**Kick-off: dual syringe pump, infuse and withdraw**

Teaching and research labs order bench pumps from our catalogue to dose two liquids at the same rate for hours. We need a dual syringe pump for them, 500 a year. Both syringes always move together.

**Syringes.** Any pair from 0.5 µl to 140 ml, or one alone. Barrels are 6.5 to 42 mm outside; the largest has a 37.9 mm bore and a 124 mm stroke. The usual pair is 20 ml, with a 19.7 mm bore.

**Performance**
- 334 N of total thrust over 124 mm, and no more than 500 N against a blocked line.
- Water at 5 bar from two 20 ml syringes.
- Plunger speed from 0.5 µm/min to 190.8 mm/min, in steps no coarser than 0.2 µm.
- The plungers must stay put under load when power fails.
- Users must be able to set the starting position quickly with one hand.

**Bench and surroundings**
- At most 310 mm wide and 300 mm deep. Syringe tips may overhang one side.
- At most 230 mm high with the largest syringes loaded, and 6 kg.
- Settings are read and changed from the front, sitting or standing, with gloves on.
- Syringes leak and burst. Liquid on top must not reach the mains parts.

**Connections.** 100 to 240 V mains, 50 W, earthed, through an IEC C14 inlet. Customers' cables need 9-pin RS-232, 15-pin I/O, USB B and two six-way sockets for chaining pumps.

**Our shop.** We build small laboratory instruments. We have no mould or press tools of case size and will make none for this run. One fitter assembles each pump at a bench with hand tools, and service must be possible the same way.

# The design

**What the syringes ask**

Two 20 ml syringes at 5 bar need 2 × 305 mm² × 0.5 MPa = 305 N. The 334 N target leaves 29 N for both stoppers' friction. The hard cases are a lone syringe, which pushes off centre, and the 140 ml size, which stands high.

Both plungers always move together, so one pusher drives them. Two separate drives would add a motor and screw for a freedom nobody asked for. The syringes lie side by side, 72 mm apart, with the screw low between them and a guide rod outside each. The tips overhang the right side.

**Fine steps, and holding without power**

I take a 1.8 degree stepper at 1/16 step, a 2:1 belt and a screw of 1.058 mm lead. One microstep is 1.058 / 6,400 = 0.165 µm. Direct drive would give 0.33 µm, and a 2 mm lead on the same belt 0.31 µm; both are too coarse. A motor in line would also make the pump about 335 mm wide: the mechanism's 274 mm, less 20 for the pulley room, plus 60 for motor and encoder and 20 for a coupling. So the NEMA 17 motor hangs under the deck and the belt rises into the hollow left block.

Top speed is 190.8 / 1.058 = 180 rpm at the screw and 361 at the motor. I estimate 440 N at the nut with one 20 ml syringe at full thrust, guide friction included. At a friction of 0.15 that needs 440 N × 3.74 mm × 0.20 = 0.33 N m at the thread. Rubbing on the bush that backs the screw adds about 0.07, so the motor must give about 0.20; it holds 0.45. The driver's current limit is set for a push of 500 N.

A ball screw would need less torque but would run back when power fails. This thread's slope is 0.045, well under even a low greased friction of 0.1, so it holds without a brake. It is rolled on 7.5 mm stainless bar. A back-to-back pair of angular-contact bearings takes thrust both ways in the left block; the far end floats in a small ball bearing.

**Letting go of the screw by hand**

Running the full stroke under power takes 39 s, so the pusher must come free. A bronze half nut drops onto the screw from above. A brass slider with a 7 degree slot holds it down, and squeezing two handles by 10 mm lifts it 10 × tan 7° = 1.23 mm; 0.92 clears the thread. The slope is shallow enough for friction to lock it against the thread's push. A set screw ends the slider's stroke, so the wedge cannot ratchet tight. A loose bronze bush backs the screw under the nut.

**Carrying an off-centre push**

A 42 mm barrel's axis stands 52.6 mm above the deck, 41 above the screw. At 334 N that tips the pusher with 13.7 N m. Across the 15.5 mm between bush centres, each of four PTFE-lined bushes takes about 440 N. A lone syringe adds 390 N sideways, making 590 N, or 10 MPa on 6 × 10 mm. Such bushes carry about 140 MPa at this speed. The rods are hardened 420 stainless, 5.96 mm thick.

The 1.2 mm steel deck can't tie the blocks together. Alone it would see 17.6 N m over a section modulus of 34 mm³, over 500 MPa. A 6 mm aluminium plate below it sees 19 N m over 186 mm³ at its windows, or 102 MPa with the push centred and little more with a lone syringe, even without help from the rods. At 500 N it is 153, and 6061-T6 yields at about 276.

The pusher and both fixed blocks are 6061, milled and anodised. At 500 a year that needs no casting tools, only simple drill jigs.

**Gripping every size**

The barrels lie in 90 degree grooves, under a bent aluminium gull wing with rubber pads. One central M8 post pulls it down. A single syringe bends the post: 100 N at 36 mm on its 26.6 mm³ thread core gives 135 MPa, which plain stainless bar takes. The 300 N of a firm twist gives about 400 MPa, which could bend such bar for good. A separate clamp for each barrel would avoid that, but doubles what the user must set. The post is therefore 17-4 PH stainless, hardened to H900, which yields above 1,000 MPa.

For withdrawing, a sheet-steel bracket holds the thumb flanges to the pusher and another holds the barrel flanges. Wing knobs clamp their slotted tabs, so each adapts to flange thickness. The brackets are S355, laser cut and bent, because the tabs must spring. A split collar on the front rod sets the end of infusion.

**A wet top over mains wiring**

With no case-sized tools, the case is 1.2 mm steel, laser cut, bent and powder coated. One sheet makes a rear dam 6 mm high, the deck, the slope and the nose. The cheeks are welded in, so no side seam is open. Liquid runs off the front and sides, away from the rear sockets. Gaskets seal the display, the holder and the stop button. Two more ring the left block's screw and dowel holes, which liquid creeping under the block would otherwise reach. A rubber rim rings the belt's hole, and a closed cup surrounds the post below deck.

The 4.3 inch touch display has a bezel 101 mm tall, which cannot stand upright in a front 89 mm high. On a 28 degree slope it fits and can be read sitting or standing. The bezel is moulded ABS and the clamp pads are moulded rubber; both tools are small.

The 24 V supply sits on the floor and the main board lies against the rear wall with the ports. Earth runs to a chassis stud and on to a stud in the top. No cable moves with the pusher.

**Assembly and service**

The chassis and the top are built separately. Bearings, screw and rods go into the left block; pusher, collar and holder slide on; the release drops in as one unit, and this mechanism is screwed to the deck from below. The belt hangs slack on the screw's pulley, the motor's pulley slides into it, and the motor plate's slots set the tension. The four leads between the halves plug in, with loops that let the top lift 100 mm and be laid back. The nut, slider and spring lift out from above. Hand tools do for all this if clinch nuts, dowels and bushes arrive pressed in; changing worn rod bushes at the bench has to be tried.

**Check against the brief**

- Thrust, 334 N: not shown yet, as it hangs on friction. Two 20 ml syringes load the rod bushes with about 1,180 N in all and one with 1,950, which leaves room for a friction of 0.14 or 0.085. A lone 140 ml syringe loads the four rod bushes with about 2,360 N in all, so friction above 0.07 there would reach the 500 N limit first; to be tested. If it does, the bushes must stand further apart. A thread friction above 0.15 also lowers the push, until the force sensor allows more current.
- Blocked line, 500 N: missed by motor current alone, which must be adjusted on each pump because a freer thread pushes harder; to be tested. At that setting a thread whose friction falls from 0.15 to 0.1 would push 500 × 0.20 / 0.15 = 670 N. A force sensor at the screw's bearings must therefore stop the motor, at a limit that suits the syringes loaded: 500 N on one 20 ml barrel is already 16 bar. The pulley leaves only 0.4 mm beside the bearing retainer, so the left block must grow for the sensor, and the pusher stops just 0.5 mm short of the block. The sensor's thickness has to be worked out, and with it how much comes off the spare stroke and how much the case must widen; it has 30 mm in hand.
- 5 bar from two 20 ml: to be tested, since it depends on stopper friction.
- Stroke, 124 mm: met, 134 with the collar at the holder end. Each millimetre of thumb or barrel flange beyond 2 mm can use one of the spare ten. The pusher's face stops 16.5 mm from the holder, which leaves a 20 ml plunger about 1 mm, or 0.3 ml, short of empty, and more in a syringe that closes shorter.
- Step: met, 0.165 µm against 0.2. Top speed: 361 rpm at the motor; at full thrust to be tested. The lowest speed is three microsteps a minute; its smoothness is to be tested.
- Holding without power: met by the thread's slope, 0.045 against a friction of 0.1.
- One-handed setting: met by the squeeze release, with 0.3 mm of lift to spare.
- Barrels from 6.5 to 42 mm: all seat, but those over about 32 mm rest on the grooves' top edges, and going from smallest to largest takes about 34 turns of the clamp knob. The pusher's top is level with the largest syringe's axis and the holder's is 18 mm below it, so they meet only the lower parts of its flanges. Full thrust then tips the barrel against the clamp; to be tested.
- Size: met, 279 mm wide of 310, 263 deep of 300 over the rear knob, and about 200 high of 230 with 42 mm barrels.
- Mass: about 5.3 kg estimated; to be weighed.
- Mains and ports: all fitted; electrical safety and the draw, against 50 W, to be tested.
- Reading and gloves: slope and touch screen provided; glove use to be tested.
- Spills: missed while the screw is open where it enters the left block, since liquid can run along it, through the bearings and down the belt's hole. A seal there needs room in the block, which has to be worked out together with the force sensor's, and its drag has to be measured. The rods are open too, but their bores don't lead below the deck. The whole top is to be tested.

Other weak spots remain. At 0.5 N m on either knob the plunger bracket holds about 120 N: 500 N of clamping, less 200 to draw the tabs in, at 0.1 on four faces. Two 140 ml syringes pulling on a closed line can ask 226 N, so the knob must then be tighter, at 0.77 N m before stopper friction; whether fingers manage that has to be tested. The frame gives an estimated 0.17 mm at full thrust, which delays flow at the start, by up to 340 minutes at the lowest speed; the firmware must take it up faster first. There are no limit switches; the motor's encoder detects a stall at either end. The pusher can crush a finger and a glove may not work the screen's stop key, so a latching red button with a 30 mm head stands left of the display. It breaks the motor driver's 24 V, and once it is released the firmware, still to be written for this, must let the motor start again only from the screen. Whether the handles free the pusher under load after a stop has to be tested.

The model that follows doesn't have the force sensor and the screw's seal yet. Both must be in before it is released.

design.py (build123d, millimetres) builds the pieces and their assembly, and ends with product, the parts list, where each made piece names the folder of its shop programs. Its other words: bodies: what moves as one, the first standing still; joins: how the copies of a body hold; joints: a tree, each at 0 in the pose drawn; after: joints that move first; holds_by: the pair that keeps a setting, or hand, or load; stops: copies that meet at the end of a range; loops: pins that close a linkage; couples: gears, screws, belts and cables; followers: pushed along until they touch; springs: their two ends; cables: drawn only; order: each copy with the way it comes from, and how far; show: about six seconds of the product at work; comes_out: pulls right out; along: threaded on before the wire is fixed; in_place: wound, tied or threaded where it sits; yearly: how many are made in a year; spec: the ratings, loads, sizes and flows of such a product; drives: what moves each axis; tools: tool points with their payload. Part 1 of 3:

FILE: design.py
"""Dual syringe pump, infuse and withdraw: a stepper, a 2:1 belt and a fine lead screw move one pusher against two plungers."""
from math import asin, cos, degrees, pi, radians, sin, sqrt, tan

from build123d import *

# ---------------------------------------------------------------- case
WIDTH, SHEET, BEND_R, SEAM, WELD_BLEND = 279.4, 1.2, 1.2, 0.4, 0.7
EDGE_BREAK = 0.25  # brushed onto the open cut edges of cover and chassis before the powder
FLOOR_CORNER = 2  # the floor's front corners, under the nose
DECK_Z, DECK_FRONT, DECK_REAR = 88.9, -14, 126
SLOPE, NOSE_Y, NOSE_R = 28, -114, 13
NOSE_Z = DECK_Z - (DECK_FRONT - NOSE_Y) * tan(radians(SLOPE)) - NOSE_R / cos(radians(SLOPE))
FLOOR_Z = NOSE_Z - NOSE_R
BASE_Z = FLOOR_Z - SHEET
DAM, DAM_ANGLE = 7, 60
LIP_END = -97  # return lip under the nose
CHEEK_FLANGE, CASE_HOLE, CASE_SCREW_X, CASE_SCREW_ZS = 15, 4, 131, (25, 75)  # the rear wall is screwed to the cheeks' flanges
CHASSIS_HALF, SKIRT_H, SKIRT_ENDS = 137.7, 10, (-95, 121)  # the floor's upturned edges stand inside the cheeks
FOOT_X, FOOT_FRONT, FOOT_REAR, FOOT_D, FOOT_WEB = 128.5, -106, 112, 18, 2.5
LIP_SCREWS = [(-FOOT_X, FOOT_FRONT), (0, FOOT_FRONT), (FOOT_X, FOOT_FRONT)]
REAR_FEET = [(-FOOT_X, FOOT_REAR), (FOOT_X, FOOT_REAR)]
CLINCH_3, CLINCH_4, CLEAR_3, CLEAR_4 = 4.2, 5.4, 3.4, 4.5
SUNK_HEAD = 5.4  # small-head countersunk M3
WALL_IN = DECK_REAR - SHEET
VENT_L, VENT_W, VENT_PITCH = 26, 3, 7
FLOOR_VENTS = [(x, -10 + k * VENT_PITCH) for x in (-95, -60, -25) for k in range(6)]
REAR_VENTS = [(-115 + k * VENT_PITCH, 55) for k in range(9)]

# ---------------------------------------------------------------- display, on the slope
DISPLAY_DOWN, LAMP_DOWN, LAMP_X = 58, 20, 102
BEZEL, BEZEL_R, BEZEL_T, BEZEL_EDGE, BEZEL_LIP = (140, 101), 13, 2, 0.8, 1.4
WINDOW, WINDOW_R = (115, 75), 5
OPENING, OPENING_R = tuple(v + 2 * BEZEL_LIP + 0.6 for v in WINDOW), WINDOW_R + BEZEL_LIP + 0.3
GLASS, GLASS_T, ACTIVE = (126, 86), 1.8, (95, 54)
LCD, LCD_T, LCD_BACK = (105.5, 67.2), 4, (76, 42)
GASKET_T, GASKET_SET, GASKET_IN = 1.5, 1, (117, 77)
STANDOFF, BOARD_STANDOFF, PCB_T = 8, 10, 1.6
DISPLAY_POSTS = [(i * 66.5, j * 34) for i in (-1, 1) for j in (-1, 1)]
DISPLAY_BRACKET = (144, 80)
DISPLAY_BOARD = (100, 48)
DISPLAY_BOARD_HOLES = [(i * 45, j * 19) for i in (-1, 1) for j in (-1, 1)]
DISPLAY_PLUGS = {"link": (0, 18), "lamp": (-33, 18), "stop": (33, 18), "ribbon": (0, -17)}
LAMP_HOLE, LAMP_SEAL, LAMP_SEAL_SET = 5.2, (5, 6.5, 0.5), 0.4
HALT_X, HALT_HOLE, HALT_D, HALT_THREAD, HALT_DEEP = -105, 16.2, 16, 9, 24  # the stop button, left of the display

# ---------------------------------------------------------------- mechanism: y from the screw, z from the deck
SCREW_Y, DEPTH = 59.5, 125
SCREW_Z, SCREW_D, LEAD = 11.5, 8, 1.058  # Tr 8, 24 threads an inch, greased
SCREW_BAR = 7.5  # h9 bar at the thread's pitch diameter, from which the rolls raise the crests
ROD_Y, ROD_Z, ROD_BORE, ROD_D, ROD_L, ROD_SEAT = 53, 25.5, 6, 5.96, 254, 14
ROD_END, ROD_THREAD, ROD_HEAD = 0.6, 9, (6, 6.5)  # a screw in its end draws each rod onto the floor of its seat
EDGE, MOUTH = 3.5, 0.3
DOWEL_D, DOWEL_L, DOWEL_SEAT, PIN_HOLE, DOWEL_CLEAR = 3, 14, 7.5, 2.98, 3.2  # pins pressed in the blocks
MOUNT_Y, MOUNT_DEEP, SMALL_THREAD = 44, 10.5, 7.5

DRIVE_X, DRIVE_L, DRIVE_H, DRIVE_EDGE = -103, 33.5, 34, 1
BEARING, FAR_BEARING = (6, 17, 6), (6, 13, 5)  # a matched, preloaded pair of 706A angular-contact bearings, and a 686
SHOULDER, SHOULDER_D, THRUST_WASHER = 1.5, 14, (6, 12, 1.2)
SHIM, NIP = (14, 17, 0.1), 0.05  # the shim under the retainer is chosen to stand this far proud, so that the outer rings are clamped
PAIR_L = 2 * BEARING[2]
BEARING_SEAT = PAIR_L + SHIM[2] - NIP
ROOM_X, ROOM_W, ROOM_H, ROOM_R = -SHOULDER - BEARING_SEAT, 60, 31, 5.5  # pulley room; the belt passes over the pulley's flange in it
LID_W, LID_H, LID_T, LID_PLAY = 86, 32.5, 2, 0.3
LID_SCREWS = [(-37, 16), (37, 16)]
RETAINER, RETAINER_T = (34, 18), 3
RETAINER_SCREWS = [(i * 12.5, j * 4.5) for i in (-1, 1) for j in (-1, 1)]
DRIVE_MOUNTS = [(x, j * MOUNT_Y) for x in (-9, -25) for j in (-1, 1)]
DRIVE_DOWELS = [(-7, -52), (-7, 52)]
DRIVE_SEAL_AT, DRIVE_SEAL = (-16, 48), (26, 18)  # on each side a gasket runs round two screws' holes and a dowel's

HOLDER_X, HOLDER_L, HOLDER_H = 73.5, 64.5, 35
TOE_L, TOE_H = 8.5, 6.5
SEAT_Y, SEAT_Z = 36, 23.5  # apex of the 90 degree V seats
FAR_SEAT, FAR_RELIEF, TOE_SCOOP = 12.99, (10, 0.5), 14
HOLDER_MOUNTS = [(x, j * MOUNT_Y) for x in (19, 55) for j in (-1, 1)]
HOLDER_DOWELS = [(37, -MOUNT_Y), (37, MOUNT_Y)]
SEAL_X, SEAL, SEAL_R, SEAL_W, GROOVE_W = 36.5, (49, 101), 4.5, 2.6, 3  # a gasket runs round all the deck's holes under the holder
ROD_LOCKS = [(x, j * ROD_Y) for x in (12.5, 52) for j in (-1, 1)]
POST_X, WELL_D, WELL_DEEP, DRAIN_D, DRAIN_Z = 26.5, 15, 10, 4, 26.8
POST_NUT = {"fit": 12, "pressed": 13, "length": 15, "flange": (13.5, 2)}  # pressed in from below
POST_NUT_Z, FLANGE_ROOM = HOLDER_H - WELL_DEEP - POST_NUT["pressed"], 14
CUP_SEAT, CUP_D, CUP_BORE, CUP_SPIGOT, CUP_L = 11, 12, 9, 5.5, 35  # under the post
HOLDER_SHAFT, LOCK_WELL = (9.5, 18), 7
HOLLOW, HOLLOW_R, HOLLOW_DEEP, HOLLOWS = (40, 27), 6.5, 18, [(37, -22.5), (37, 22.5)]  # lightening pockets

PUSHER_X, PUSHER_BACK, PUSHER_FACE, PUSHER_LOW, PUSHER_TOP = -9, -9.5, 16, 2, 52
TRAVEL = (-84, 50)
THRUST, PEAK, TOP_SPEED = 334, 500, 190.8 / 60  # the driver's current limit sets the peak, at a little over half the motor's holding torque
ROD_BUSH, PRESS = (6, 8, 10), 0.03  # PTFE-lined bushes to ISO 3547, one at each end of each bore
BACKING_SEAT, BACKING_D, BACKING_BORE, BACKING_L = 11, 10.4, 8.1, 18.6  # the screw's bush rocks freely in its seat
BACKING_BAND, NUT_WINDOW = (10.96, 3), (12.6, 0.6)  # the band that it rocks on; the window's length, and its floor above the axis
BACKING_KEY_X = 4  # a set screw, flush with the pusher's underside, stands loosely in a hole of the bush
PUSHER_SHAFT, GUIDE_PIN, GUIDE_PIN_L = (10, 40.5), (8, 14.5), 8  # the guide pins are M3 set screws, flush with the tabs
NUT_BORE, NUT_D, NUT_LOW, NUT_TOP, NUT_LEAD_IN, FORK_Z = 12, 11.96, SCREW_Z + 1.7, 50.2, 0.5, 42.2
CHANNEL_W, CHANNEL_DEEP, CHANNEL_END, CHANNEL_R = 6.1, 8, 44, 2.1
SLIDER_W, SLIDER_H, SLIDER_ENDS, SLIDER_EDGE = 6, 7.9, (-14.5, 39), 0.5  # both ends always lie between floor and cover
SLIDER_NOTCH = (8.2, 3.3)  # for the head of the handle's screw
CAM_ANGLE, CAM_Z, CAM_SLOT, CAM_SPARE, SQUEEZE = 7, 47.2, 3.1, 0.4, 10  # the wedge locks itself
# The stop screw ends the wedge's stroke. It is run in until it meets the slider, with the nut closed on the thread's thickest place,
# and then two turns more, which leaves the nut 0.12 of running clearance
STOP_Z, STOP_L, STOP_WELL = 48.5, 12, (4, 6.5)  # a key reaches it from behind, over the bracket's tab
TAKE_UP = 3  # the stop can be set back this far for tolerance and wear
NUT_LIFT = SQUEEZE * tan(radians(CAM_ANGLE))
NUT_SPRING = {"wire": 0.6, "outer": 5.5, "active_coils": 17, "free_length": 36, "fitted_length": 24.5}
SPRING_SEAT_Y, NUT_SPRING_Z, SPRING_PIN_L, SPRING_PIN_IN = SLIDER_ENDS[0] - NUT_SPRING["fitted_length"], 47, 16, 5
PERCH_W, PERCH_T, PERCH_ENDS, PERCH_H, SPRING_CUP = 9, 2, (-41.3, -26), 9.5, (5.8, 1.5)  # the spring's seat hangs under the fixed handle
PERCH_ROOM_W, PERCH_ROOM_ENDS, PERCH_ROOM_DEEP = 10.4, (-42, -24), 10
HANDLE, HANDLE_R, HANDLE_CORNER, HANDLE_YS = (19, 14, 11.5), 2, 2.5, (-30.5, 16.5)
DISH_R, DISH_DEEP, DISH_L, DISH_Z = 6, 1.3, 7, 5.5
HANDLE_FOOT, SWEEP_R, SWEEP_Z = 7.5, 8, 9.2  # the inner face sweeps down into a foot that covers the slot
TONGUE, TONGUE_H, HANDLE_THREAD, SPACER = (6, 10), 2.8, 9, (3.2, 6, 0.5)
TOP_W, TOP_T, TOP_ENDS = 19, 3, (-43.5, 47.5)
TOP_SCREWS = [(i * 6.2, y) for y in (-12, 33) for i in (-1, 1)]  # a pair at each end of the handle's slot

SHAFT_D, SHAFT_BORE, SHAFT_HALF, SHAFT_THREAD = 5, 5.5, 71, 9  # cross shafts
SHAFT_LOCK_Y, SHAFT_FLAT, SHAFT_END, KEY_PLAY = -5, (5, 0.5), 0.5, 0.1
SHAFT_BUSH, SHAFT_BUSH_BORE = {"fit": 8, "pressed": 4, "length": 5, "flange": (11, 0.8)}, 5.2  # each tab is clamped on one's flange
BUSH_SEAT, TAB_PLAY = SHAFT_BUSH["length"] + 1, 0.2  # the tabs spring this far off the flanges; the knob's first 200 N draw them on
WING_SPAN, WING_TIP, WING_BOSS, WING_BLEND, WING_T, WING_HUB, WING_H, WING_THREAD = 26, 1.5, 12, 6, 5, 10, 11, 7
WING_ANGLES = (42, 72, 57)
BRACKET_T, TAB_IN, TAB_SLOT, GRIP_SPARE = 2, DEPTH / 2 + SHAFT_BUSH["flange"][1] + TAB_PLAY, 5.4, 1
TAB_OUT = TAB_IN + BRACKET_T
ROD_CLEAR, SCREW_NOTCH = 7, 10
ROD_REST = (7.4, 6.4)  # the barrel bracket rests on the rods in these slots, so that the flanges' pull can't rock it
PLUNGER_PLATE, PLUNGER_TAB, PLUNGER_TAB_L, PLUNGER_V, PLUNGER_OPEN = (2, 54), (9.5, 47), 27, (23, 33), 10
BARREL_PLATE, BARREL_TAB, BARREL_TAB_L, BARREL_V, BARREL_OPEN = (7, 35), (7, 31.5), 27, (23.2, 45), 8
COLLAR_D, COLLAR_W, COLLAR_SLIT, COLLAR_SCREW, COLLAR_SEAT, COLLAR_TILT = 17, 7, 1, 5.5, 2.5, 22
COLLAR_BORE, COLLAR_THREAD, COLLAR_CLEAR, COLLAR_HEAD = 5.99, 2.5, 2.7, 4.7

# ---------------------------------------------------------------- 20 ml syringes, Luer lock to ISO 80369-7
BARREL_D, BARREL_BORE, BARREL_L, FLANGE, FLANGE_T = 21.8, 19.7, 87.5, (25, 36), 2
THUMB_D, THUMB_T, RIB_W, RIB_T, PLUNGER_L, STOPPER_L = 27, 2, 18, 1.4, 95, 7
SYRINGE_Z = SEAT_Z + BARREL_D / 2 * sqrt(2)
BRACKET_X = PUSHER_X + PUSHER_FACE + THUMB_T
COLLAR_X = BRACKET_X + BRACKET_T + COLLAR_W / 2

# ---------------------------------------------------------------- barrel clamp
CLAMP_L, CLAMP_T, CLAMP_FLAT, CLAMP_VALLEY, CLAMP_WING, CLAMP_ANGLE, CLAMP_LIFT = 50, 3, 13, 31, 23, 25, 29
CLAMP_DROP = (CLAMP_VALLEY - CLAMP_FLAT) * tan(radians(CLAMP_ANGLE))
CLAMP_CORNER, WEAR_W, WEAR_R, PAD_PLAY = 2, 23, 1, 0.2
PAD_T, PAD_FROM, PAD_TO, PAD_NOSE, PAD_L = 3.5, 1.5, 22.5, 2, 49
BUTTON_AT = 13
BUTTON_X, BUTTON_NECK, BUTTON_D, BUTTON_H, PAD_KEY, PAD_KEY_H = 17, 8, 11.5, 4.5, (13, 5), 3.5
NOSE_OUT, NOSE_IN = PAD_FROM + PAD_NOSE, CLAMP_T + PAD_T - PAD_NOSE  # centre of the pad's nose, from the valley
NOSE_OFF = CLAMP_VALLEY + NOSE_OUT * cos(radians(CLAMP_ANGLE)) + NOSE_IN * sin(radians(CLAMP_ANGLE)) - SEAT_Y
CLAMP_Z = (SYRINGE_Z + sqrt((BARREL_D / 2 + PAD_NOSE) ** 2 - NOSE_OFF ** 2) + CLAMP_DROP
           + NOSE_IN * cos(radians(CLAMP_ANGLE)) - NOSE_OUT * sin(radians(CLAMP_ANGLE)))
POST_D, POST_L, POST_PLAIN, POST_END, POST_CENTRE = 8, 80, 19, 0.9, 2.5  # M8, plain inside the sleeve
POST_STUD, POST_IN, STUD_RELIEF, STUD_END = 6, 10, (4.7, 2), 0.7  # its M6 end in the knob
SLEEVE, SLEEVE_BORE, NOSE_STEP = {"fit": 10.5, "pressed": 2 * CLAMP_T, "length": 19, "flange": (11.5, 1)}, POST_D + 0.1, 0.5  # round the post
KNOB_D, KNOB_H, KNOB_NECK, KNOB_NECK_H, KNOB_EDGE, KNOB_THREAD = 15, 20, 10, 5.5, 1, 12
LIFT_SPRING = {"wire": 1, "outer": 14.4, "active_coils": 11, "free_length": 72,
               "fitted_length": round(CLAMP_Z - CLAMP_T - HOLDER_H + WELL_DEEP, 2)}

# ---------------------------------------------------------------- drive under the deck
BELT_PITCH, BELT_W, BELT_T, CORD_LINE, BELT_CENTRES, TEETH = 3, 6, 1.26, 0.38, 59.5, (16, 32)  # 192-3GT-6
PULLEY_X, PULLEY_FACE, PULLEY_RIM, PULLEY_HUB, PULLEY_L, PULLEY_BORE, FLAT = -120, 7, 1, 16, 14, 5, 0.5
JOURNAL_L, RELIEF_L, RELIEF_D, LOCK_L, LOCK_PITCH, FLOAT, FAR_L, FAR_D = 11.9, 1.5, 4.9, 3, 0.75, 0.5, 5.3, 5.98
BEARING_X = DRIVE_X - SHOULDER
SCREW_X, LAND = BEARING_X + THRUST_WASHER[2], 3.5  # the thread stops short of the shoulder, which so bears all round on its washer
THREAD_L, TAIL_L, TAIL_D, TAIL_FLAT = HOLDER_X - FLOAT - SCREW_X, SCREW_X - PULLEY_X + PULLEY_L, 4.98, 6
MOTOR_X, MOTOR_SIDE, MOTOR_L, MOTOR_PILOT, MOTOR_BOLTS = -110, 42.3, 48, 22, 31  # NEMA 17
BELT_LEAN = 33  # the motor hangs ahead of the screw, so that sliding its plate forward tensions the belt
MOTOR_Y, MOTOR_Z = SCREW_Y - BELT_CENTRES * sin(radians(BELT_LEAN)), DECK_Z + SCREW_Z - BELT_CENTRES * cos(radians(BELT_LEAN))
ENCODER, ENCODER_BOLTS = (28, 40, 12), 32
PLATE_T, PLATE_HALF, PLATE_FOOT, FOOT_SPAN, TENSION = 2, 23, 22, (0, 56), 6
PLATE_SCREWS = [(-98, -4), (-98, 14)]  # behind the motor, where a driver reaches them from below
HOOK_AT, HOOK_D = (40, 12), 4  # a spring scale pulls here with 25 N while the plate's screws are tightened
BELT_HOLE_AT, BELT_HOLE, BELT_HOLE_R, RIM_W, RIM_H = (-125.7, -4.5), (12.4, 43), 2, 2, 2
STIFF_T, STIFF_HALF, STIFF_FRONT, STIFF_REAR, STIFF_NOTCH = 6, 135, -66, 61, (16.5, 49)
STIFF_Z = DECK_Z - SHEET - STIFF_T
STIFF_WINDOWS, STIFF_WINDOW = [(-47, 0), (41, 0)], (80, 96)
DECK_MOUNTS = [(DRIVE_X + x, y) for x, y in DRIVE_MOUNTS] + [(HOLDER_X + x, y) for x, y in HOLDER_MOUNTS]
DECK_DOWELS = [(DRIVE_X + x, y) for x, y in DRIVE_DOWELS] + [(HOLDER_X + x, y) for x, y in HOLDER_DOWELS]
DECK_POST, DECK_POST_D = (HOLDER_X + POST_X, 0), 9.5

# ---------------------------------------------------------------- electrics
MAIN_BOARD, MAIN_AT = (140, 85), (14, WALL_IN - 0.4 - 85 / 2)
MAIN_Z = BASE_Z + BOARD_STANDOFF
MAIN_HOLES = [(-65, -37.5), (65, -37.5), (-65, 21), (65, 21), (13, 21)]
MAIN_PLUGS = {"power": (52, -37), "motor": (-47, -37), "encoder": (-62, -8), "link": (4, -38)}
IO_X, SERIAL_X, USB_X, CHAIN_XS = -44, -5, 22, (40, 58)
DSUB = {9: (30.8, 25.0, 16.4), 15: (39.1, 33.3, 24.7)}  # flange, screw centres and shell of the DE-9 and DA-15
DSUB_SHELL, DSUB_CUT, DSUB_CUT_W, JACK_SLOT = (7.9, 2.2), (11.4, 3.3), {9: 20.5, 15: 28.8}, 3.1  # the rear-mount cut-outs of IEC 60807 pass the plug's shell
DSUB_H, USB, CHAIN = 12.5, (12, 16.5, 11), (12.6, 13, 7)  # USB type B and IEEE 1394 six-way
PORT_PROUD, PORT_PLAY, JACK_D = 1.7, 0.8, 2.8
PORT_PEGS = [(IO_X, 33.4, DSUB[15][1], 3.2), (SERIAL_X, 33.4, DSUB[9][1], 3.2), (USB_X, 34.3, 12.04, 2.3), *[(x, 38.1, 11, 1.6) for x in CHAIN_XS]]
SUPPLY, SUPPLY_AT, SUPPLY_BOLTS = (82, 99, 30), (93.5, -28), 55
TERMINAL_PITCH, TERMINAL_Z = 9.5, 14
INLET_AT, INLET, INLET_BOLTS = (108, 46), (27, 47), 57  # IEC 60320 C14
BOOT_FROM, BOOT_L, BOOT_T, BOOT_GRIP = 3, 40, 1, 0.08
EARTH_AT, BOND_AT, STUD_D = (92, 54), (115, -24), 4
CLIP, CLIP_EYE, CLIP_T = 13, (8, 5), 1.5

UP, DOWN = (Align.CENTER, Align.CENTER, Align.MIN), (Align.CENTER, Align.CENTER, Align.MAX)
PITCH = {2.5: 0.45, 3: 0.5, 4: 0.7, 5: 0.8, 6: 1, 8: 1.25}
TOP, BOTTOM, LEFT, RIGHT, FRONT, REAR = (0, 0, 1), (0, 0, -1), (-1, 0, 0), (1, 0, 0), (0, -1, 0), (0, 1, 0)
SIDES = (-1, 1)


def facing(at, way):
    return Location(Plane(at, z_dir=way))


def on_slope(x, down):
    a = radians(SLOPE)
    return Plane((x, DECK_FRONT - down * cos(a), DECK_Z - down * sin(a)), x_dir=RIGHT, z_dir=(0, -sin(a), cos(a)))


def holes(spots, way, d, depth, point=False, mouth=0):
    """Holes from spots on a face that looks toward way, with the drill's point and a lead-in."""
    with Locations(*[facing(at, way) for at in spots]):
        Cylinder(d / 2, depth, align=DOWN, mode=Mode.SUBTRACT)
        if mouth:
            Cone(d / 2, d / 2 + mouth, mouth, align=DOWN, mode=Mode.SUBTRACT)
        if point:
            with Locations((0, 0, -depth)):
                Cone(0, d / 2, d / 2 / tan(radians(70)), align=DOWN, mode=Mode.SUBTRACT)


def tapped(spots, way, d, depth):
    """Blind threads, drilled two pitches deeper."""
    holes(spots, way, d - PITCH[d], depth + 2 * PITCH[d], point=True)
    holes(spots, way, d, depth)


def countersunk(spots, way, depth):
    holes(spots, way, CLEAR_3, depth, mouth=(SUNK_HEAD - CLEAR_3) / 2)


def folded(corners, radii, t):
    """Section of a bent sheet: corners run along one face, the metal lies to their left, radii are inside."""
    near = [Vector(p) for p in corners]
    lefts = [(b - a).normalized().rotate(Axis.Z, 90) for a, b in zip(near, near[1:])]
    far = [p + (u + v) * (t / (1 + u.dot(v))) for p, u, v in zip(near, lefts[:1] + lefts, lefts + lefts[-1:])]
    inward = [u.cross(v).Z > 0 for u, v in zip(lefts, lefts[1:])]
    with BuildSketch() as section:
        with BuildLine():
            FilletPolyline(near, radius=[r + t * i for r, i in zip(radii, inward)])
            FilletPolyline(far, radius=[r + t * (not i) for r, i in zip(radii, inward)])
            Line(near[0], far[0])
            Line(near[-1], far[-1])
        make_face()
    return section.sketch


def turned(profile):
    """A piece of revolution about Z from its (radius, z) corners."""
    with BuildPart() as part:
        with BuildSketch(Plane.XZ):
            Polygon(*profile, align=None)
        revolve(axis=Axis.Z)
    return part.part


def flanged_profile(fit, pressed, length, flange):
    """From the nose to the flange, whose inner face is z = 0."""
    nose, r, rim = (fit - NOSE_STEP) / 2, (fit + PRESS) / 2, flange[0] / 2
    return [(nose - MOUTH, length), (nose, length - MOUTH), (nose, pressed + NOSE_STEP), (r, pressed), (r, 0), (rim, 0), (rim, -flange[1])]


def flanged_bush(bore, sizes):
    profile = flanged_profile(**sizes)
    with BuildPart() as bush:
        with BuildSketch(Plane.XZ):
            Polygon((0, profile[0][1]), *profile, (0, profile[-1][1]), align=None)
        revolve(axis=Axis.Z)
        Hole(bore / 2)
    return bush.part


# ================================================================ case
NOSE_POINT = (NOSE_Y - NOSE_R / tan(radians(SLOPE / 2)), FLOOR_Z)
COVER_CORNERS = [(DECK_REAR + DAM * cos(radians(DAM_ANGLE)), DECK_Z + DAM * sin(radians(DAM_ANGLE))),
                 (DECK_REAR, DECK_Z), (DECK_FRONT, DECK_Z), NOSE_POINT, (LIP_END, FLOOR_Z)]
COVER_RADII = [BEND_R, BEND_R, NOSE_R - SHEET]
FLOOR_HALF, FLOOR_REAR, FLOOR_FRONT = CHASSIS_HALF - SHEET - BEND_R, WALL_IN - BEND_R, NOSE_Y + 0.5
CHEEK_LOW, CHEEK_TOP, CHEEK_REAR = FLOOR_Z + SHEET, DECK_Z - SHEET, WALL_IN - SHEET - BEND_R
WALL_LOW, WALL_TOP = FLOOR_Z + BEND_R + SEAM, CHEEK_TOP - SEAM
CASE_SCREWS = [(s * CASE_SCREW_X, z) for s in SIDES for z in CASE_SCREW_ZS]


def deck_holes():
    with BuildSketch() as sketch:
        with Locations(*DECK_MOUNTS):
            Circle(CLEAR_4 / 2)
        with Locations(*DECK_DOWELS):
            Circle(CLEAR_3 / 2)
        with Locations(DECK_POST):
            Circle(DECK_POST_D / 2)
        with Locations(BOND_AT):
            Circle(STUD_D / 2)
        with Locations(BELT_HOLE_AT):
            RectangleRounded(*BELT_HOLE, BELT_HOLE_R)
    return sketch.sketch


def slope_holes():
    with BuildSketch() as sketch:
        RectangleRounded(*OPENING, OPENING_R)
        with Locations(*DISPLAY_POSTS):
            Circle(CLINCH_3 / 2)
        with Locations((LAMP_X, DISPLAY_DOWN - LAMP_DOWN)):
            Circle(LAMP_HOLE / 2)
        with Locations((HALT_X, 0)):
            Circle(HALT_HOLE / 2)
    return sketch.sketch


def make_cover():
    """Spill dam, deck, slope and rolled nose in one sheet; the cheeks are welded in all round, and the seams dressed round."""
    with BuildPart() as cover:
        extrude(Plane.YZ * folded(COVER_CORNERS, COVER_RADII, SHEET), amount=WIDTH / 2, both=True)
        outside = [f for f in cover.faces() if f.normal_at().Z > 0 and f.center().Z > NOSE_Z and f.center().Y < WALL_IN]
        outside += cover.faces().filter_by(GeomType.CYLINDER).sort_by(SortBy.AREA)[-1:]
        fillet([e for f in outside for e in f.edges() if abs(e.center().X) > WIDTH / 4], WELD_BLEND)
        ends = [f for f in cover.faces() if WIDTH * SHEET / 2 < f.area < WIDTH * SHEET]  # the dam's crest and the lip's end
        chamfer([e for f in ends for e in f.edges()], EDGE_BREAK)
        holes([(x, y, FLOOR_Z) for x, y in LIP_SCREWS], BOTTOM, CLINCH_4, SHEET)
        extrude(Pos(0, SCREW_Y, DECK_Z) * deck_holes(), amount=-SHEET, mode=Mode.SUBTRACT)
        extrude(on_slope(0, DISPLAY_DOWN) * slope_holes(), amount=-SHEET, mode=Mode.SUBTRACT)
    return cover.part


def cheek_outline():
    """In y and z, up to its flange's bend; it follows the inside of the cover."""
    half = tan(radians(SLOPE / 2))
    with BuildSketch() as sketch:
        Polygon((CHEEK_REAR, CHEEK_LOW), (CHEEK_REAR, CHEEK_TOP), (DECK_FRONT + SHEET * half, CHEEK_TOP),
                (NOSE_POINT[0] + SHEET / half, CHEEK_LOW), align=None)
        fillet(sketch.vertices().sort_by(Axis.X)[1], BEND_R)
        fillet(sketch.vertices().sort_by(Axis.X)[0], NOSE_R - SHEET)
    return sketch.sketch


def make_right_cheek():
    """Closes the cover's side against spills"""
    half = WIDTH / 2
    with BuildPart() as cheek:
        extrude(Plane.YZ.offset(half) * cheek_outline(), amount=SHEET, dir=LEFT)
        flange = folded([(half, CHEEK_REAR - 1), (half, WALL_IN), (half - CHEEK_FLANGE, WALL_IN)], [BEND_R], SHEET)
        extrude(Pos(0, 0, CHEEK_LOW) * flange, amount=CHEEK_TOP - CHEEK_LOW, dir=TOP)
        holes([(CASE_SCREW_X, WALL_IN, z) for z in CASE_SCREW_ZS], REAR, CLINCH_3, SHEET)
    return cheek.part


def make_left_cheek():
    with BuildPart() as cheek:
        add(make_right_cheek())
        mirror(about=Plane.YZ, mode=Mode.REPLACE)
    return cheek.part


def floor_holes():
    with BuildSketch() as sketch:
        with Locations(*LIP_SCREWS):
            Circle(CLEAR_4 / 2)
        with Locations(*REAR_FEET):
            Circle(CLINCH_4 / 2)
        with Locations(*[(MAIN_AT[0] + x, MAIN_AT[1] + y) for x, y in MAIN_HOLES]):
            Circle(CLINCH_3 / 2)
        with Locations(*[(SUPPLY_AT[0], SUPPLY_AT[1] + s * SUPPLY_BOLTS / 2) for s in SIDES]):
            Circle(CLEAR_3 / 2)
        with Locations(EARTH_AT):
            Circle(STUD_D / 2)
        with Locations(*[(s * FLOOR_HALF, (LIP_END + SKIRT_ENDS[0]) / 2) for s in SIDES]):  # bend reliefs
            Circle((SKIRT_ENDS[0] - LIP_END) / 2)
        with Locations(*FLOOR_VENTS):
            SlotOverall(VENT_L, VENT_W)
    return sketch.sketch


def floor_outline():
    with BuildSketch() as sketch:
        with Locations((0, FLOOR_FRONT)):
            Rectangle(2 * FLOOR_HALF, FLOOR_REAR - FLOOR_FRONT, align=(Align.CENTER, Align.MIN))
            Rectangle(2 * CHASSIS_HALF, LIP_END - FLOOR_FRONT, align=(Align.CENTER, Align.MIN))
        fillet([v for v in sketch.vertices().group_by(Axis.Y)[0] if abs(v.X) > FLOOR_HALF + SHEET], FLOOR_CORNER)
    return sketch.sketch


def dee(wide, high, r):
    """A D-sub's outline, 10 degrees a side; wide is across its rounded corners."""
    with BuildSketch() as sketch:
        Trapezoid(wide + 2 * r * (1 / tan(radians(40)) - 1), high, 80, rotation=180)
        fillet(sketch.vertices(), r)
    return sketch.sketch


def rear_wall():
    """In x and z, with the ports, the mains inlet and the vents."""
    board = MAIN_Z + PCB_T
    with BuildSketch() as sketch:
        with Locations((0, WALL_LOW)):
            Rectangle(2 * CHASSIS_HALF, WALL_TOP - WALL_LOW, align=(Align.CENTER, Align.MIN))
        with Locations(*CASE_SCREWS):
            Circle(CASE_HOLE / 2, mode=Mode.SUBTRACT)
        for ways, x in ((15, IO_X), (9, SERIAL_X)):
            with Locations((MAIN_AT[0] + x, board + DSUB_H / 2)):
                add(dee(DSUB_CUT_W[ways], *DSUB_CUT), mode=Mode.SUBTRACT)
                SlotCenterToCenter(DSUB[ways][1], JACK_SLOT, mode=Mode.SUBTRACT)
        for (w, _, h), x in ((USB, USB_X), *[(CHAIN, x) for x in CHAIN_XS]):
            with Locations((MAIN_AT[0] + x, board + h / 2)):
                RectangleRounded(w + PORT_PLAY, h + PORT_PLAY, 0.6, mode=Mode.SUBTRACT)
        with Locations(INLET_AT):
            RectangleRounded(INLET[0] + 0.5, INLET[1] + 0.5, 1, mode=Mode.SUBTRACT)
            with GridLocations(0, INLET_BOLTS, 1, 2):
                Circle(CLINCH_3 / 2, mode=Mode.SUBTRACT)
        with Locations(*REAR_VENTS):
            SlotOverall(VENT_L, VENT_W, rotation=90, mode=Mode.SUBTRACT)
    return sketch.sketch


def make_chassis():
    """Floor, two low skirts and the rear wall"""
    half, skirt = CHASSIS_HALF, BASE_Z + SKIRT_H
    with BuildPart() as chassis:
        extrude(Pos(0, 0, BASE_Z) * floor_outline(), amount=SHEET)
        skirts = folded([(-half, skirt), (-half, BASE_Z), (half, BASE_Z), (half, skirt)], [BEND_R] * 2, SHEET)
        extrude(Plane.XZ.offset(-SKIRT_ENDS[1]) * skirts, amount=SKIRT_ENDS[1] - SKIRT_ENDS[0], dir=FRONT)
        rear = folded([(FLOOR_REAR - 1, BASE_Z), (DECK_REAR, BASE_Z), (DECK_REAR, WALL_LOW + 1)], [BEND_R], SHEET)
        extrude(Plane.YZ * rear, amount=FLOOR_HALF, both=True)
        extrude(Plane.XZ.offset(-DECK_REAR) * rear_wall(), amount=SHEET, dir=FRONT)
        extrude(Pos(0, 0, BASE_Z) * floor_holes(), amount=SHEET, mode=Mode.SUBTRACT)
        underside, back = chassis.faces().sort_by(Axis.Z)[0], chassis.faces().sort_by(Axis.Y)[-1]
        rim = [e for e in underside.outer_wire().edges() if e.center().Y < LIP_END] + [e for e in back.outer_wire().edges() if e.center().Z > WALL_LOW + 1]
        vents = [e for f in (underside, back) for w in f.inner_wires() if abs(max(w.bounding_box().size) - VENT_L) < 0.1 for e in w.edges()]
        chamfer(rim + vents, EDGE_BREAK)
    return chassis.part


def stiffener_outline():
    with BuildSketch() as sketch:
        with Locations((0, STIFF_FRONT)):
            RectangleRounded(2 * STIFF_HALF, STIFF_REAR - STIFF_FRONT, 3, align=(Align.CENTER, Align.MIN))
        with Locations(*STIFF_WINDOWS):
            RectangleRounded(*STIFF_WINDOW, 10, mode=Mode.SUBTRACT)
        with Locations((-STIFF_HALF, BELT_HOLE_AT[1])):
            RectangleRounded(2 * STIFF_NOTCH[0], STIFF_NOTCH[1], 3, mode=Mode.SUBTRACT)
    return sketch.sketch


def make_stiffener():
    """With the guide rods it carries the thrust from the holder back to the screw bearings"""
    with BuildPart() as plate:
        extrude(stiffener_outline(), amount=STIFF_T)
        holes([*DECK_MOUNTS, BOND_AT], BOTTOM, CLEAR_4, STIFF_T)
        holes(DECK_DOWELS, BOTTOM, DOWEL_CLEAR, STIFF_T)
        holes([DECK_POST], BOTTOM, CUP_SEAT, STIFF_T, mouth=MOUTH)
        holes(PLATE_SCREWS, BOTTOM, 4, STIFF_T)
    return plate.part


def band(size, r, inward, outward):
    """A closed strip along a rounded rectangle."""
    with BuildSketch() as sketch:
        RectangleRounded(*[v + 2 * outward for v in size], r + outward)
        RectangleRounded(*[v - 2 * inward for v in size], r - inward, mode=Mode.SUBTRACT)
    return sketch.sketch


def make_belt_rim():
    """Stands round the belt's hole in the deck, and keeps spills from running into it"""
    with BuildPart() as rim:
        extrude(band(BELT_HOLE, BELT_HOLE_R, 0, RIM_W), amount=RIM_H)
    return rim.part


CUP_PROFILE = [((CUP_SEAT + PRESS) / 2 - MOUTH, CUP_SPIGOT), ((CUP_SEAT + PRESS) / 2, CUP_SPIGOT - MOUTH), ((CUP_SEAT + PRESS) / 2, 0),
               (CUP_D / 2, 0), (CUP_D / 2, CUP_SPIGOT - CUP_L)]
CUP_DEEP = CUP_L - 2.5


def make_post_cup():
    """Takes the clamp post when it is screwed down on thin syringes, and keeps spills from the mains parts under it"""
    with BuildPart() as cup:
        with BuildSketch(Plane.XZ):
            Polygon((0, CUP_SPIGOT), *CUP_PROFILE, (0, CUP_SPIGOT - CUP_L), align=None)
        revolve(axis=Axis.Z)
        holes([(0, 0, CUP_SPIGOT)], TOP, CUP_BORE, CUP_DEEP, point=True)
    return cup.part


PLATE_TOP = STIFF_Z - MOTOR_Z
PLATE_BEND = PLATE_TOP - 2 * PLATE_T


def motor_leg():
    """In y and z about the motor's shaft, up to the foot's bend."""
    (front, rear), h = FOOT_SPAN, PLATE_HALF
    with BuildSketch() as sketch:
        Polygon((-h, -h), (h, -h), (rear, HOOK_AT[1]), (rear, PLATE_BEND), (front, PLATE_BEND), (front, h), (-h, h), align=None)
        fillet([v for v in sketch.vertices() if v.Y < PLATE_BEND - 1], 2)
        Circle(MOTOR_PILOT / 2 + 0.15, mode=Mode.SUBTRACT)
        with GridLocations(MOTOR_BOLTS, MOTOR_BOLTS, 2, 2):
            Circle(CLEAR_3 / 2, mode=Mode.SUBTRACT)
        with Locations(HOOK_AT):
            Circle(HOOK_D / 2, mode=Mode.SUBTRACT)
    return sketch.sketch


def make_motor_plate():
    """The origin is the middle of the motor's face; the slots in its foot tension the belt"""
    with BuildPart() as plate:
        extrude(Plane.YZ * motor_leg(), amount=PLATE_T, dir=LEFT)
        foot = folded([(PLATE_FOOT - PLATE_T, PLATE_TOP), (-PLATE_T, PLATE_TOP), (-PLATE_T, PLATE_BEND - 1)], [PLATE_T], PLATE_T)
        extrude(Plane.XZ.offset(-FOOT_SPAN[0]) * foot, amount=FOOT_SPAN[1] - FOOT_SPAN[0], dir=REAR)
        with BuildSketch(Plane.XY.offset(PLATE_TOP)):
            with Locations(*[(x - MOTOR_X, y + SCREW_Y - MOTOR_Y) for x, y in PLATE_SCREWS]):
                SlotCenterToCenter(TENSION, CLEAR_4, rotation=90)
        extrude(amount=-PLATE_T, mode=Mode.SUBTRACT)
    return plate.part


# ================================================================ display
def make_bezel():
    with BuildPart() as bezel:
        with BuildSketch():
            RectangleRounded(*BEZEL, BEZEL_R)
        extrude(amount=BEZEL_T)
        fillet(bezel.edges().group_by(Axis.Z)[-1], BEZEL_EDGE)
        with BuildSketch():  # locating lip
            RectangleRounded(*[v + 2 * BEZEL_LIP for v in WINDOW], WINDOW_R + BEZEL_LIP)
        extrude(amount=-SHEET)
        with BuildSketch():
            RectangleRounded(*WINDOW, WINDOW_R)
        extrude(amount=BEZEL_T, both=True, mode=Mode.SUBTRACT)
    return bezel.part


def make_gasket():
    """Keeps spills out behind the bezel"""
    with BuildPart() as gasket:
        with BuildSketch():
            RectangleRounded(*GLASS, 3)
            RectangleRounded(*GASKET_IN, WINDOW_R + 1, mode=Mode.SUBTRACT)
        extrude(amount=GASKET_T)
    return gasket.part


def make_display_bracket():
    """Presses the display onto its gasket and carries the display board"""
    with BuildPart() as bracket:
        with BuildSketch():
            RectangleRounded(*DISPLAY_BRACKET, 4)
            RectangleRounded(LCD_BACK[0] + 0.6, LCD_BACK[1] + 0.6, 1, mode=Mode.SUBTRACT)
            with Locations(*DISPLAY_POSTS):
                Circle(CLEAR_3 / 2, mode=Mode.SUBTRACT)
            with Locations(*DISPLAY_BOARD_HOLES):
                Circle(CLINCH_3 / 2, mode=Mode.SUBTRACT)
        extrude(amount=SHEET)
    return bracket.part


def bare_board(size, spots, pegs=()):
    with BuildPart() as board:
        with BuildSketch():
            RectangleRounded(*size, 2)
            with Locations(*spots):
                Circle(1.6, mode=Mode.SUBTRACT)
            for x, y, apart, d in pegs:
                with Locations((x, y)):
                    with GridLocations(apart, 0, 2, 1):
                        Circle(d / 2, mode=Mode.SUBTRACT)
        extrude(amount=PCB_T)
    return board.part


def make_main_board():
    """Processor, stepper driver, regulators, memory, clock and ports"""
    return bare_board(MAIN_BOARD, MAIN_HOLES, PORT_PEGS)


def make_display_board():
    """Display supply, tilt sensor, buzzer and lamp driver"""
    return bare_board(DISPLAY_BOARD, DISPLAY_BOARD_HOLES)


# ================================================================ fixed blocks
def make_drive_block():
    """The origin is on the deck, on the face that the screw enters."""
    with BuildPart() as block:
        Box(DRIVE_L, DEPTH, DRIVE_H, align=(Align.MAX, Align.CENTER, Align.MIN))
        chamfer(block.edges().filter_by(Axis.X).group_by(Axis.Z)[-1], DRIVE_EDGE)
        for w, h, x in ((ROOM_W, ROOM_H, ROOM_X), (LID_W, LID_H, LID_T - DRIVE_L)):  # pulley room and its lid's rebate
            with BuildSketch(Plane.YZ.offset(-DRIVE_L)):
                RectangleRounded(w, 2 * h, ROOM_R)
            extrude(amount=DRIVE_L + x, mode=Mode.SUBTRACT)
        holes([(0, 0, SCREW_Z)], RIGHT, SHOULDER_D, SHOULDER)
        holes([(ROOM_X, 0, SCREW_Z)], LEFT, BEARING[1], BEARING_SEAT, mouth=MOUTH)
        holes([(0, s * ROD_Y, ROD_Z) for s in SIDES], RIGHT, ROD_BORE, ROD_SEAT, mouth=MOUTH)
        holes([(-DRIVE_L, s * ROD_Y, ROD_Z) for s in SIDES], LEFT, CLEAR_3, DRIVE_L - ROD_SEAT)
        holes([(-DRIVE_L, s * ROD_Y, ROD_Z) for s in SIDES], LEFT, *ROD_HEAD)
        tapped([(ROOM_X, y, SCREW_Z + z) for y, z in RETAINER_SCREWS], LEFT, 3, SMALL_THREAD)
        tapped([(LID_T - DRIVE_L, y, z) for y, z in LID_SCREWS], LEFT, 3, SMALL_THREAD)
        tapped(DRIVE_MOUNTS, BOTTOM, 4, MOUNT_DEEP)
        holes(DRIVE_DOWELS, BOTTOM, PIN_HOLE, DOWEL_SEAT + 0.5, point=True, mouth=MOUTH)
        for s in SIDES:
            extrude(Pos(DRIVE_SEAL_AT[0], s * DRIVE_SEAL_AT[1]) * band(DRIVE_SEAL, SEAL_R, GROOVE_W / 2, GROOVE_W / 2), amount=GASKET_SET, mode=Mode.SUBTRACT)
    return block.part


def lid_outline():
    with BuildSketch() as sketch:
        with Locations((0, LID_PLAY)):
            Rectangle(LID_W - 2 * LID_PLAY, LID_H - 2 * LID_PLAY, align=(Align.CENTER, Align.MIN))
        fillet(sketch.vertices().group_by(Axis.Y)[-1], ROOM_R - LID_PLAY)
    return sketch.sketch


def make_belt_cover():
    """Closes the pulley room; z = 0 is its outer face"""
    with BuildPart() as lid:
        extrude(lid_outline(), amount=LID_T)
        countersunk(LID_SCREWS, BOTTOM, LID_T)
    return lid.part


def retainer_outline():
    with BuildSketch() as sketch:
        RectangleRounded(*RETAINER, 3)
        Circle(SHOULDER_D / 2, mode=Mode.SUBTRACT)
    return sketch.sketch


def make_bearing_retainer():
    """Clamps the outer rings of the bearing pair through the shim, and takes the thrust of infusion"""
    with BuildPart() as retainer:
        extrude(retainer_outline(), amount=RETAINER_T)
        countersunk(RETAINER_SCREWS, BOTTOM, RETAINER_T)
    return retainer.part


def shaft_bore(x, z):
    """Through a block from front to rear, with a bush's seat at each end."""
    holes([(x, -DEPTH / 2, z)], FRONT, SHAFT_BORE, DEPTH)
    for s in SIDES:
        holes([(x, s * DEPTH / 2, z)], (0, s, 0), SHAFT_BUSH["fit"], BUSH_SEAT, point=True, mouth=MOUTH)


DRAIN_L = HOLDER_L - POST_X - WELL_D / 2 + 1


def make_holder():
    """The origin is on the deck, on the face that the barrel flanges bear on."""
    with BuildPart() as holder:
        Box(HOLDER_L, DEPTH, HOLDER_H, align=(Align.MIN, Align.CENTER, Align.MIN))
        chamfer(holder.edges().filter_by(Axis.X).group_by(Axis.Z)[-1], EDGE)
        Box(TOE_L, DEPTH, TOE_H, align=(Align.MAX, Align.CENTER, Align.MIN))
        with BuildSketch(Plane.YZ):
            deep = HOLDER_H - SEAT_Z
            with Locations(*[(s * SEAT_Y, SEAT_Z) for s in SIDES]):
                Polygon((0, 0), (deep, deep), (-deep, deep), align=None)
        extrude(amount=HOLDER_L, mode=Mode.SUBTRACT)
        holes([(0, s * ROD_Y, ROD_Z) for s in SIDES], LEFT, ROD_BORE, HOLDER_L, mouth=MOUTH)
        holes([(-TOE_L, 0, SCREW_Z)], LEFT, TOE_SCOOP, TOE_L)
        holes([(0, 0, SCREW_Z)], LEFT, FAR_SEAT, FAR_BEARING[2], mouth=MOUTH)
        holes([(FAR_BEARING[2], 0, SCREW_Z)], LEFT, *FAR_RELIEF)
        shaft_bore(*HOLDER_SHAFT)
        holes([(x, y, HOLDER_H) for x, y in ROD_LOCKS], TOP, 4, HOLDER_H - ROD_Z)
        holes([(HOLDER_SHAFT[0], SHAFT_LOCK_Y, HOLDER_H)], TOP, CLEAR_4, LOCK_WELL)
        holes([(HOLDER_SHAFT[0], SHAFT_LOCK_Y, HOLDER_H)], TOP, 4, HOLDER_H - HOLDER_SHAFT[1])
        holes([(POST_X, 0, HOLDER_H)], TOP, WELL_D, WELL_DEEP)
        holes([(HOLDER_L, 0, DRAIN_Z)], RIGHT, DRAIN_D, DRAIN_L)
        holes([(POST_X, 0, 0)], BOTTOM, FLANGE_ROOM, POST_NUT_Z)
        holes([(POST_X, 0, POST_NUT_Z)], BOTTOM, POST_NUT["fit"], POST_NUT["pressed"], mouth=MOUTH)
        extrude(Pos(SEAL_X, 0) * band(SEAL, SEAL_R, GROOVE_W / 2, GROOVE_W / 2), amount=GASKET_SET, mode=Mode.SUBTRACT)
        with BuildSketch():
            with Locations(*HOLLOWS):
                RectangleRounded(*HOLLOW, HOLLOW_R)
        extrude(amount=HOLLOW_DEEP, mode=Mode.SUBTRACT)
        tapped(HOLDER_MOUNTS, BOTTOM, 4, MOUNT_DEEP)
        holes(HOLDER_DOWELS, BOTTOM, PIN_HOLE, DOWEL_SEAT + 0.5, point=True, mouth=MOUTH)
    return holder.part


def make_drive_gasket():
    """One lies in each of the drive block's grooves, squeezed onto the deck"""
    with BuildPart() as gasket:
        extrude(band(DRIVE_SEAL, SEAL_R, SEAL_W / 2, SEAL_W / 2), amount=GASKET_T)
    return gasket.part


def make_holder_gasket():
    """Lies in the holder's groove, squeezed onto the deck"""
    with BuildPart() as gasket:
        extrude(band(SEAL, SEAL_R, SEAL_W / 2, SEAL_W / 2), amount=GASKET_T)
    return gasket.part


ROD_PROFILE = [(0, 0), (ROD_D / 2 - ROD_END, 0), (ROD_D / 2, ROD_END), (ROD_D / 2, ROD_L - ROD_END), (ROD_D / 2 - ROD_END, ROD_L), (0, ROD_L)]


def make_guide_rod():
    with BuildPart() as rod:
        with BuildSketch(Plane.XZ):
            Polygon(*ROD_PROFILE, align=None)
        revolve(axis=Axis.Z)
        tapped([(0, 0, 0)], BOTTOM, 3, ROD_THREAD)
    return rod.part


LOCK_FROM, LOCK_TO = -JOURNAL_L - RELIEF_L - LOCK_L, -JOURNAL_L - RELIEF_L
SCREW_TAIL = [(TAIL_D / 2 - MOUTH, -TAIL_L), (TAIL_D / 2, MOUTH - TAIL_L), (TAIL_D / 2, LOCK_FROM), (3, LOCK_FROM + 0.5), (3, LOCK_TO),
              (RELIEF_D / 2, LOCK_TO), (RELIEF_D / 2, -JOURNAL_L), (3, -JOURNAL_L), (3, 0), (SCREW_BAR / 2, 0)]
SCREW_LAND = [(SCREW_BAR / 2, LAND), (SCREW_D / 2, LAND)]
SCREW_NOSE = [(SCREW_D / 2, THREAD_L), (FAR_D / 2, THREAD_L), (FAR_D / 2, THREAD_L + FAR_L - MOUTH), (FAR_D / 2 - MOUTH, THREAD_L + FAR_L)]


def make_lead_screw():
    """z = 0 is the thrust shoulder."""
    with BuildPart() as screw:
        with BuildSketch(Plane.XZ):
            Polygon((0, -TAIL_L), *SCREW_TAIL, *SCREW_LAND, *SCREW_NOSE, (0, THREAD_L + FAR_L), align=None)
        revolve(axis=Axis.Z)
        with Locations((PULLEY_BORE / 2 - FLAT, 0, -TAIL_L)):
            Box(FLAT, PULLEY_BORE, TAIL_FLAT, align=(Align.MIN, Align.CENTER, Align.MIN), mode=Mode.SUBTRACT)
    return screw.part


# ================================================================ pusher
PUSHER_ROOMS = [(PERCH_ROOM_W, PERCH_ROOM_ENDS, PERCH_ROOM_DEEP), (CHANNEL_W, (HANDLE_YS[0], CHANNEL_END), CHANNEL_DEEP)]

def make_pusher():
    """The origin is on the deck, under the half nut."""
    length, height = PUSHER_FACE - PUSHER_BACK, PUSHER_TOP - PUSHER_LOW
    with BuildPart() as pusher:
        with Locations((PUSHER_BACK, 0, PUSHER_LOW)):
            Box(length, DEPTH, height, align=(Align.MIN, Align.CENTER, Align.MIN))
        chamfer(pusher.edges().filter_by(Axis.X).group_by(Axis.Z)[-1], EDGE)
        for x, side in ((PUSHER_BACK, LEFT), (PUSHER_FACE, RIGHT)):
            holes([(x, s * ROD_Y, ROD_Z) for s in SIDES], side, ROD_BUSH[1], length, mouth=MOUTH)
        holes([(PUSHER_FACE, 0, SCREW_Z)], RIGHT, BACKING_SEAT, length, mouth=MOUTH)
        holes([(BACKING_KEY_X, 0, PUSHER_LOW)], BOTTOM, 3, SCREW_Z - PUSHER_LOW)
        holes([(0, 0, PUSHER_TOP)], TOP, NUT_BORE, PUSHER_TOP - SCREW_Z, mouth=MOUTH)
        for wide, (front, rear), deep in PUSHER_ROOMS:
            with BuildSketch(Plane.XY.offset(PUSHER_TOP)):
                with Locations((0, front)):
                    RectangleRounded(wide, rear - front, CHANNEL_R, align=(Align.CENTER, Align.MIN))
            extrude(amount=-deep, mode=Mode.SUBTRACT)
        tapped([(x, y, PUSHER_TOP) for x, y in TOP_SCREWS], TOP, 3, SMALL_THREAD)
        holes([(0, DEPTH / 2, STOP_Z)], REAR, *STOP_WELL)
        holes([(0, DEPTH / 2, STOP_Z)], REAR, 3, DEPTH / 2 - CHANNEL_END + 1)
        shaft_bore(*PUSHER_SHAFT)
        holes([(PUSHER_SHAFT[0], SHAFT_LOCK_Y, PUSHER_TOP)], TOP, 4, PUSHER_TOP - PUSHER_SHAFT[1])
        for s in SIDES:
            tapped([(GUIDE_PIN[0], s * DEPTH / 2, GUIDE_PIN[1])], (0, s, 0), 3, SMALL_THREAD)
    return pusher.part


BACKING_END, BAND_RISE = BACKING_L / 2, (BACKING_BAND[0] - BACKING_D) / 2
BACKING_HALF = [(BACKING_BORE / 2, BACKING_END - MOUTH), (BACKING_BORE / 2 + MOUTH, BACKING_END), (BACKING_D / 2 - MOUTH, BACKING_END),
                (BACKING_D / 2, BACKING_END - MOUTH), (BACKING_D / 2, BACKING_BAND[1] / 2 + BAND_RISE), (BACKING_BAND[0] / 2, BACKING_BAND[1] / 2)]


def make_screw_bush():
    """Backs the screw against the half nut, which comes in through the window on +x. It bears on the pusher only by the narrow band
    under the nut, so it lies along the screw however the pusher tilts, and the guide rods carry the tipping moment"""
    with BuildPart() as bush:
        with BuildSketch(Plane.XZ):
            Polygon(*BACKING_HALF, *[(r, -z) for r, z in BACKING_HALF[::-1]], align=None)
        revolve(axis=Axis.Z)
        with Locations((NUT_WINDOW[1], 0, 0)):
            Box(BACKING_D, 2 * BACKING_D, NUT_WINDOW[0], align=(Align.MIN, Align.CENTER, Align.CENTER), mode=Mode.SUBTRACT)
        holes([(0, 0, BACKING_KEY_X)], RIGHT, CLEAR_3, BACKING_D)
    return bush.part


def make_half_nut():
    """A round plunger with a part thread across its foot and a fork for the slider; z = 0 is the deck"""
    with BuildPart() as nut:
        with Locations((0, 0, NUT_LOW)):
            Cylinder(NUT_D / 2, NUT_TOP - NUT_LOW, align=UP)
        chamfer(nut.edges().group_by(Axis.Z)[-1], MOUTH)
        chamfer(nut.edges().group_by(Axis.Z)[0], NUT_LEAD_IN)
        holes([(NUT_D / 2, 0, SCREW_Z)], RIGHT, SCREW_D, NUT_D)
        holes([(NUT_D / 2, 0, CAM_Z)], RIGHT, PIN_HOLE, NUT_D)
        with Locations((0, 0, FORK_Z)):
            Box(CHANNEL_W, NUT_D, NUT_TOP - FORK_Z, align=UP, mode=Mode.SUBTRACT)
    return nut.part


SLIDER_TOP = PUSHER_TOP  # the nut's load holds the slider up against the cover
CAM_DOWN = SLIDER_TOP - CAM_Z
SPRING_PIN_AT = (0, SLIDER_ENDS[0], NUT_SPRING_Z - SLIDER_TOP)


def cam_slot():
    """In y and z, from the slider's top over the pin."""
    with BuildSketch() as sketch:
        middle = (SQUEEZE + CAM_SPARE - TAKE_UP) / 2
        with Locations((middle, middle * tan(radians(CAM_ANGLE)) - CAM_DOWN)):
            SlotCenterToCenter((SQUEEZE + CAM_SPARE + TAKE_UP) / cos(radians(CAM_ANGLE)), CAM_SLOT, rotation=CAM_ANGLE)
    return sketch.sketch


def slider_outline():
    (front, rear), (wide, deep) = SLIDER_ENDS, SLIDER_NOTCH
    with BuildSketch() as sketch:
        with Locations((front, 0)):
            Rectangle(rear - front, SLIDER_H, align=(Align.MIN, Align.MAX))
        chamfer(sketch.vertices(), SLIDER_EDGE)
        with Locations((HANDLE_YS[1], -SLIDER_H)):
            Polygon((-(wide + deep) / 2, 0), ((wide + deep) / 2, 0), (wide / 2, deep), (-wide / 2, deep), align=None, mode=Mode.SUBTRACT)
        fillet([v for v in sketch.vertices() if abs(v.Y + SLIDER_H - deep) < 0.01], CHANNEL_R)
    return sketch.sketch


def make_slider():
    """Greased; the spring holds it against the stop screw, where its slanted slot keeps the half nut in mesh; squeezing the handles lifts the nut"""
    with BuildPart() as slider:
        extrude(Plane.YZ * slider_outline(), amount=SLIDER_W / 2, both=True)
        extrude(Plane.YZ * cam_slot(), amount=SLIDER_W / 2, both=True, mode=Mode.SUBTRACT)
        holes([(0, HANDLE_YS[1], 0)], TOP, CLEAR_3, SLIDER_H)
        holes([SPRING_PIN_AT], FRONT, PIN_HOLE, SPRING_PIN_IN + 0.5, point=True, mouth=MOUTH)
    return slider.part


PERCH_FACE = SPRING_SEAT_Y + SPRING_CUP[1]


def make_spring_seat():
    """Shuts the nut spring in against the slider before the release goes into the pusher; z = 0 lies under the cover"""
    front, rear = PERCH_ENDS
    with BuildPart() as seat:
        with Locations((0, front, 0)):
            Box(PERCH_W, rear - front, PERCH_T, align=(Align.CENTER, Align.MIN, Align.MAX))
            Box(PERCH_W, PERCH_FACE - front, PERCH_H, align=(Align.CENTER, Align.MIN, Align.MAX))
        holes([(0, PERCH_FACE, NUT_SPRING_Z - PUSHER_TOP)], REAR, *SPRING_CUP)
        countersunk([(0, HANDLE_YS[0], -PERCH_T)], BOTTOM, PERCH_T)
    return seat.part


def make_slide_cover():
    """Backs the slider ahead of the handle's slot and behind it; it lifts out with the handles, spring, slider and half nut."""
    with BuildPart() as cover:
        with BuildSketch():
            with Locations((0, TOP_ENDS[0])):
                RectangleRounded(TOP_W, TOP_ENDS[1] - TOP_ENDS[0], 2, align=(Align.CENTER, Align.MIN))
            with Locations((0, HANDLE_YS[0])):
                SlotOverall(TONGUE[1] + 0.3, TONGUE[0] + 0.3, rotation=90, mode=Mode.SUBTRACT)
            with Locations((0, HANDLE_YS[1] - (SQUEEZE - TAKE_UP) / 2)):
                SlotOverall(TONGUE[1] + SQUEEZE + TAKE_UP, TONGUE[0] + 0.5, rotation=90, mode=Mode.SUBTRACT)
            with Locations(*TOP_SCREWS):
                Circle(CLEAR_3 / 2, mode=Mode.SUBTRACT)
            with Locations((PUSHER_SHAFT[0], SHAFT_LOCK_Y)):  # lets a key reach the cross shaft's screw
                Circle(2, mode=Mode.SUBTRACT)
        extrude(amount=TOP_T)
    return cover.part


def tongue():
    """Under each handle"""
    with BuildSketch() as sketch:
        SlotOverall(TONGUE[1], TONGUE[0], rotation=90)
    return sketch.sketch


def handle_outline(foot):
    with BuildSketch() as sketch:
        with Locations((0, HANDLE[1] / 2)):
            Rectangle(HANDLE[0], HANDLE[1] + foot, align=(Align.CENTER, Align.MAX))
        fillet(sketch.vertices() if foot else sketch.vertices().group_by(Axis.Y)[-1], HANDLE_CORNER)
    return sketch.sketch


def make_handle():
    """z = 0 is its underside, and its foot points to -y; the tongue keys it in the slide cover."""
    with BuildPart() as handle:
        extrude(handle_outline(HANDLE_FOOT), amount=HANDLE[2])
        with BuildSketch(Plane.YZ):  # the swept inner face
            with Locations((-HANDLE[1] / 2 - SWEEP_R, SWEEP_Z + HANDLE[2] / 2)):
                SlotCenterToCenter(HANDLE[2], 2 * SWEEP_R, rotation=90)
        extrude(amount=HANDLE[0], both=True, mode=Mode.SUBTRACT)
        fillet(handle.edges().group_by(Axis.Z)[-1], HANDLE_R)
        with Locations((0, HANDLE[1] / 2 + DISH_R - DISH_DEEP, DISH_Z)):  # finger dish
            Cylinder(DISH_R, DISH_L, rotation=(0, 90, 0), mode=Mode.SUBTRACT)
            with GridLocations(DISH_L, 0, 2, 1):
                Sphere(DISH_R, rotation=(0, 90, 0), mode=Mode.SUBTRACT)
        extrude(tongue(), amount=-TONGUE_H)
        tapped([(0, 0, -TONGUE_H)], BOTTOM, 3, HANDLE_THREAD)
    return handle.part
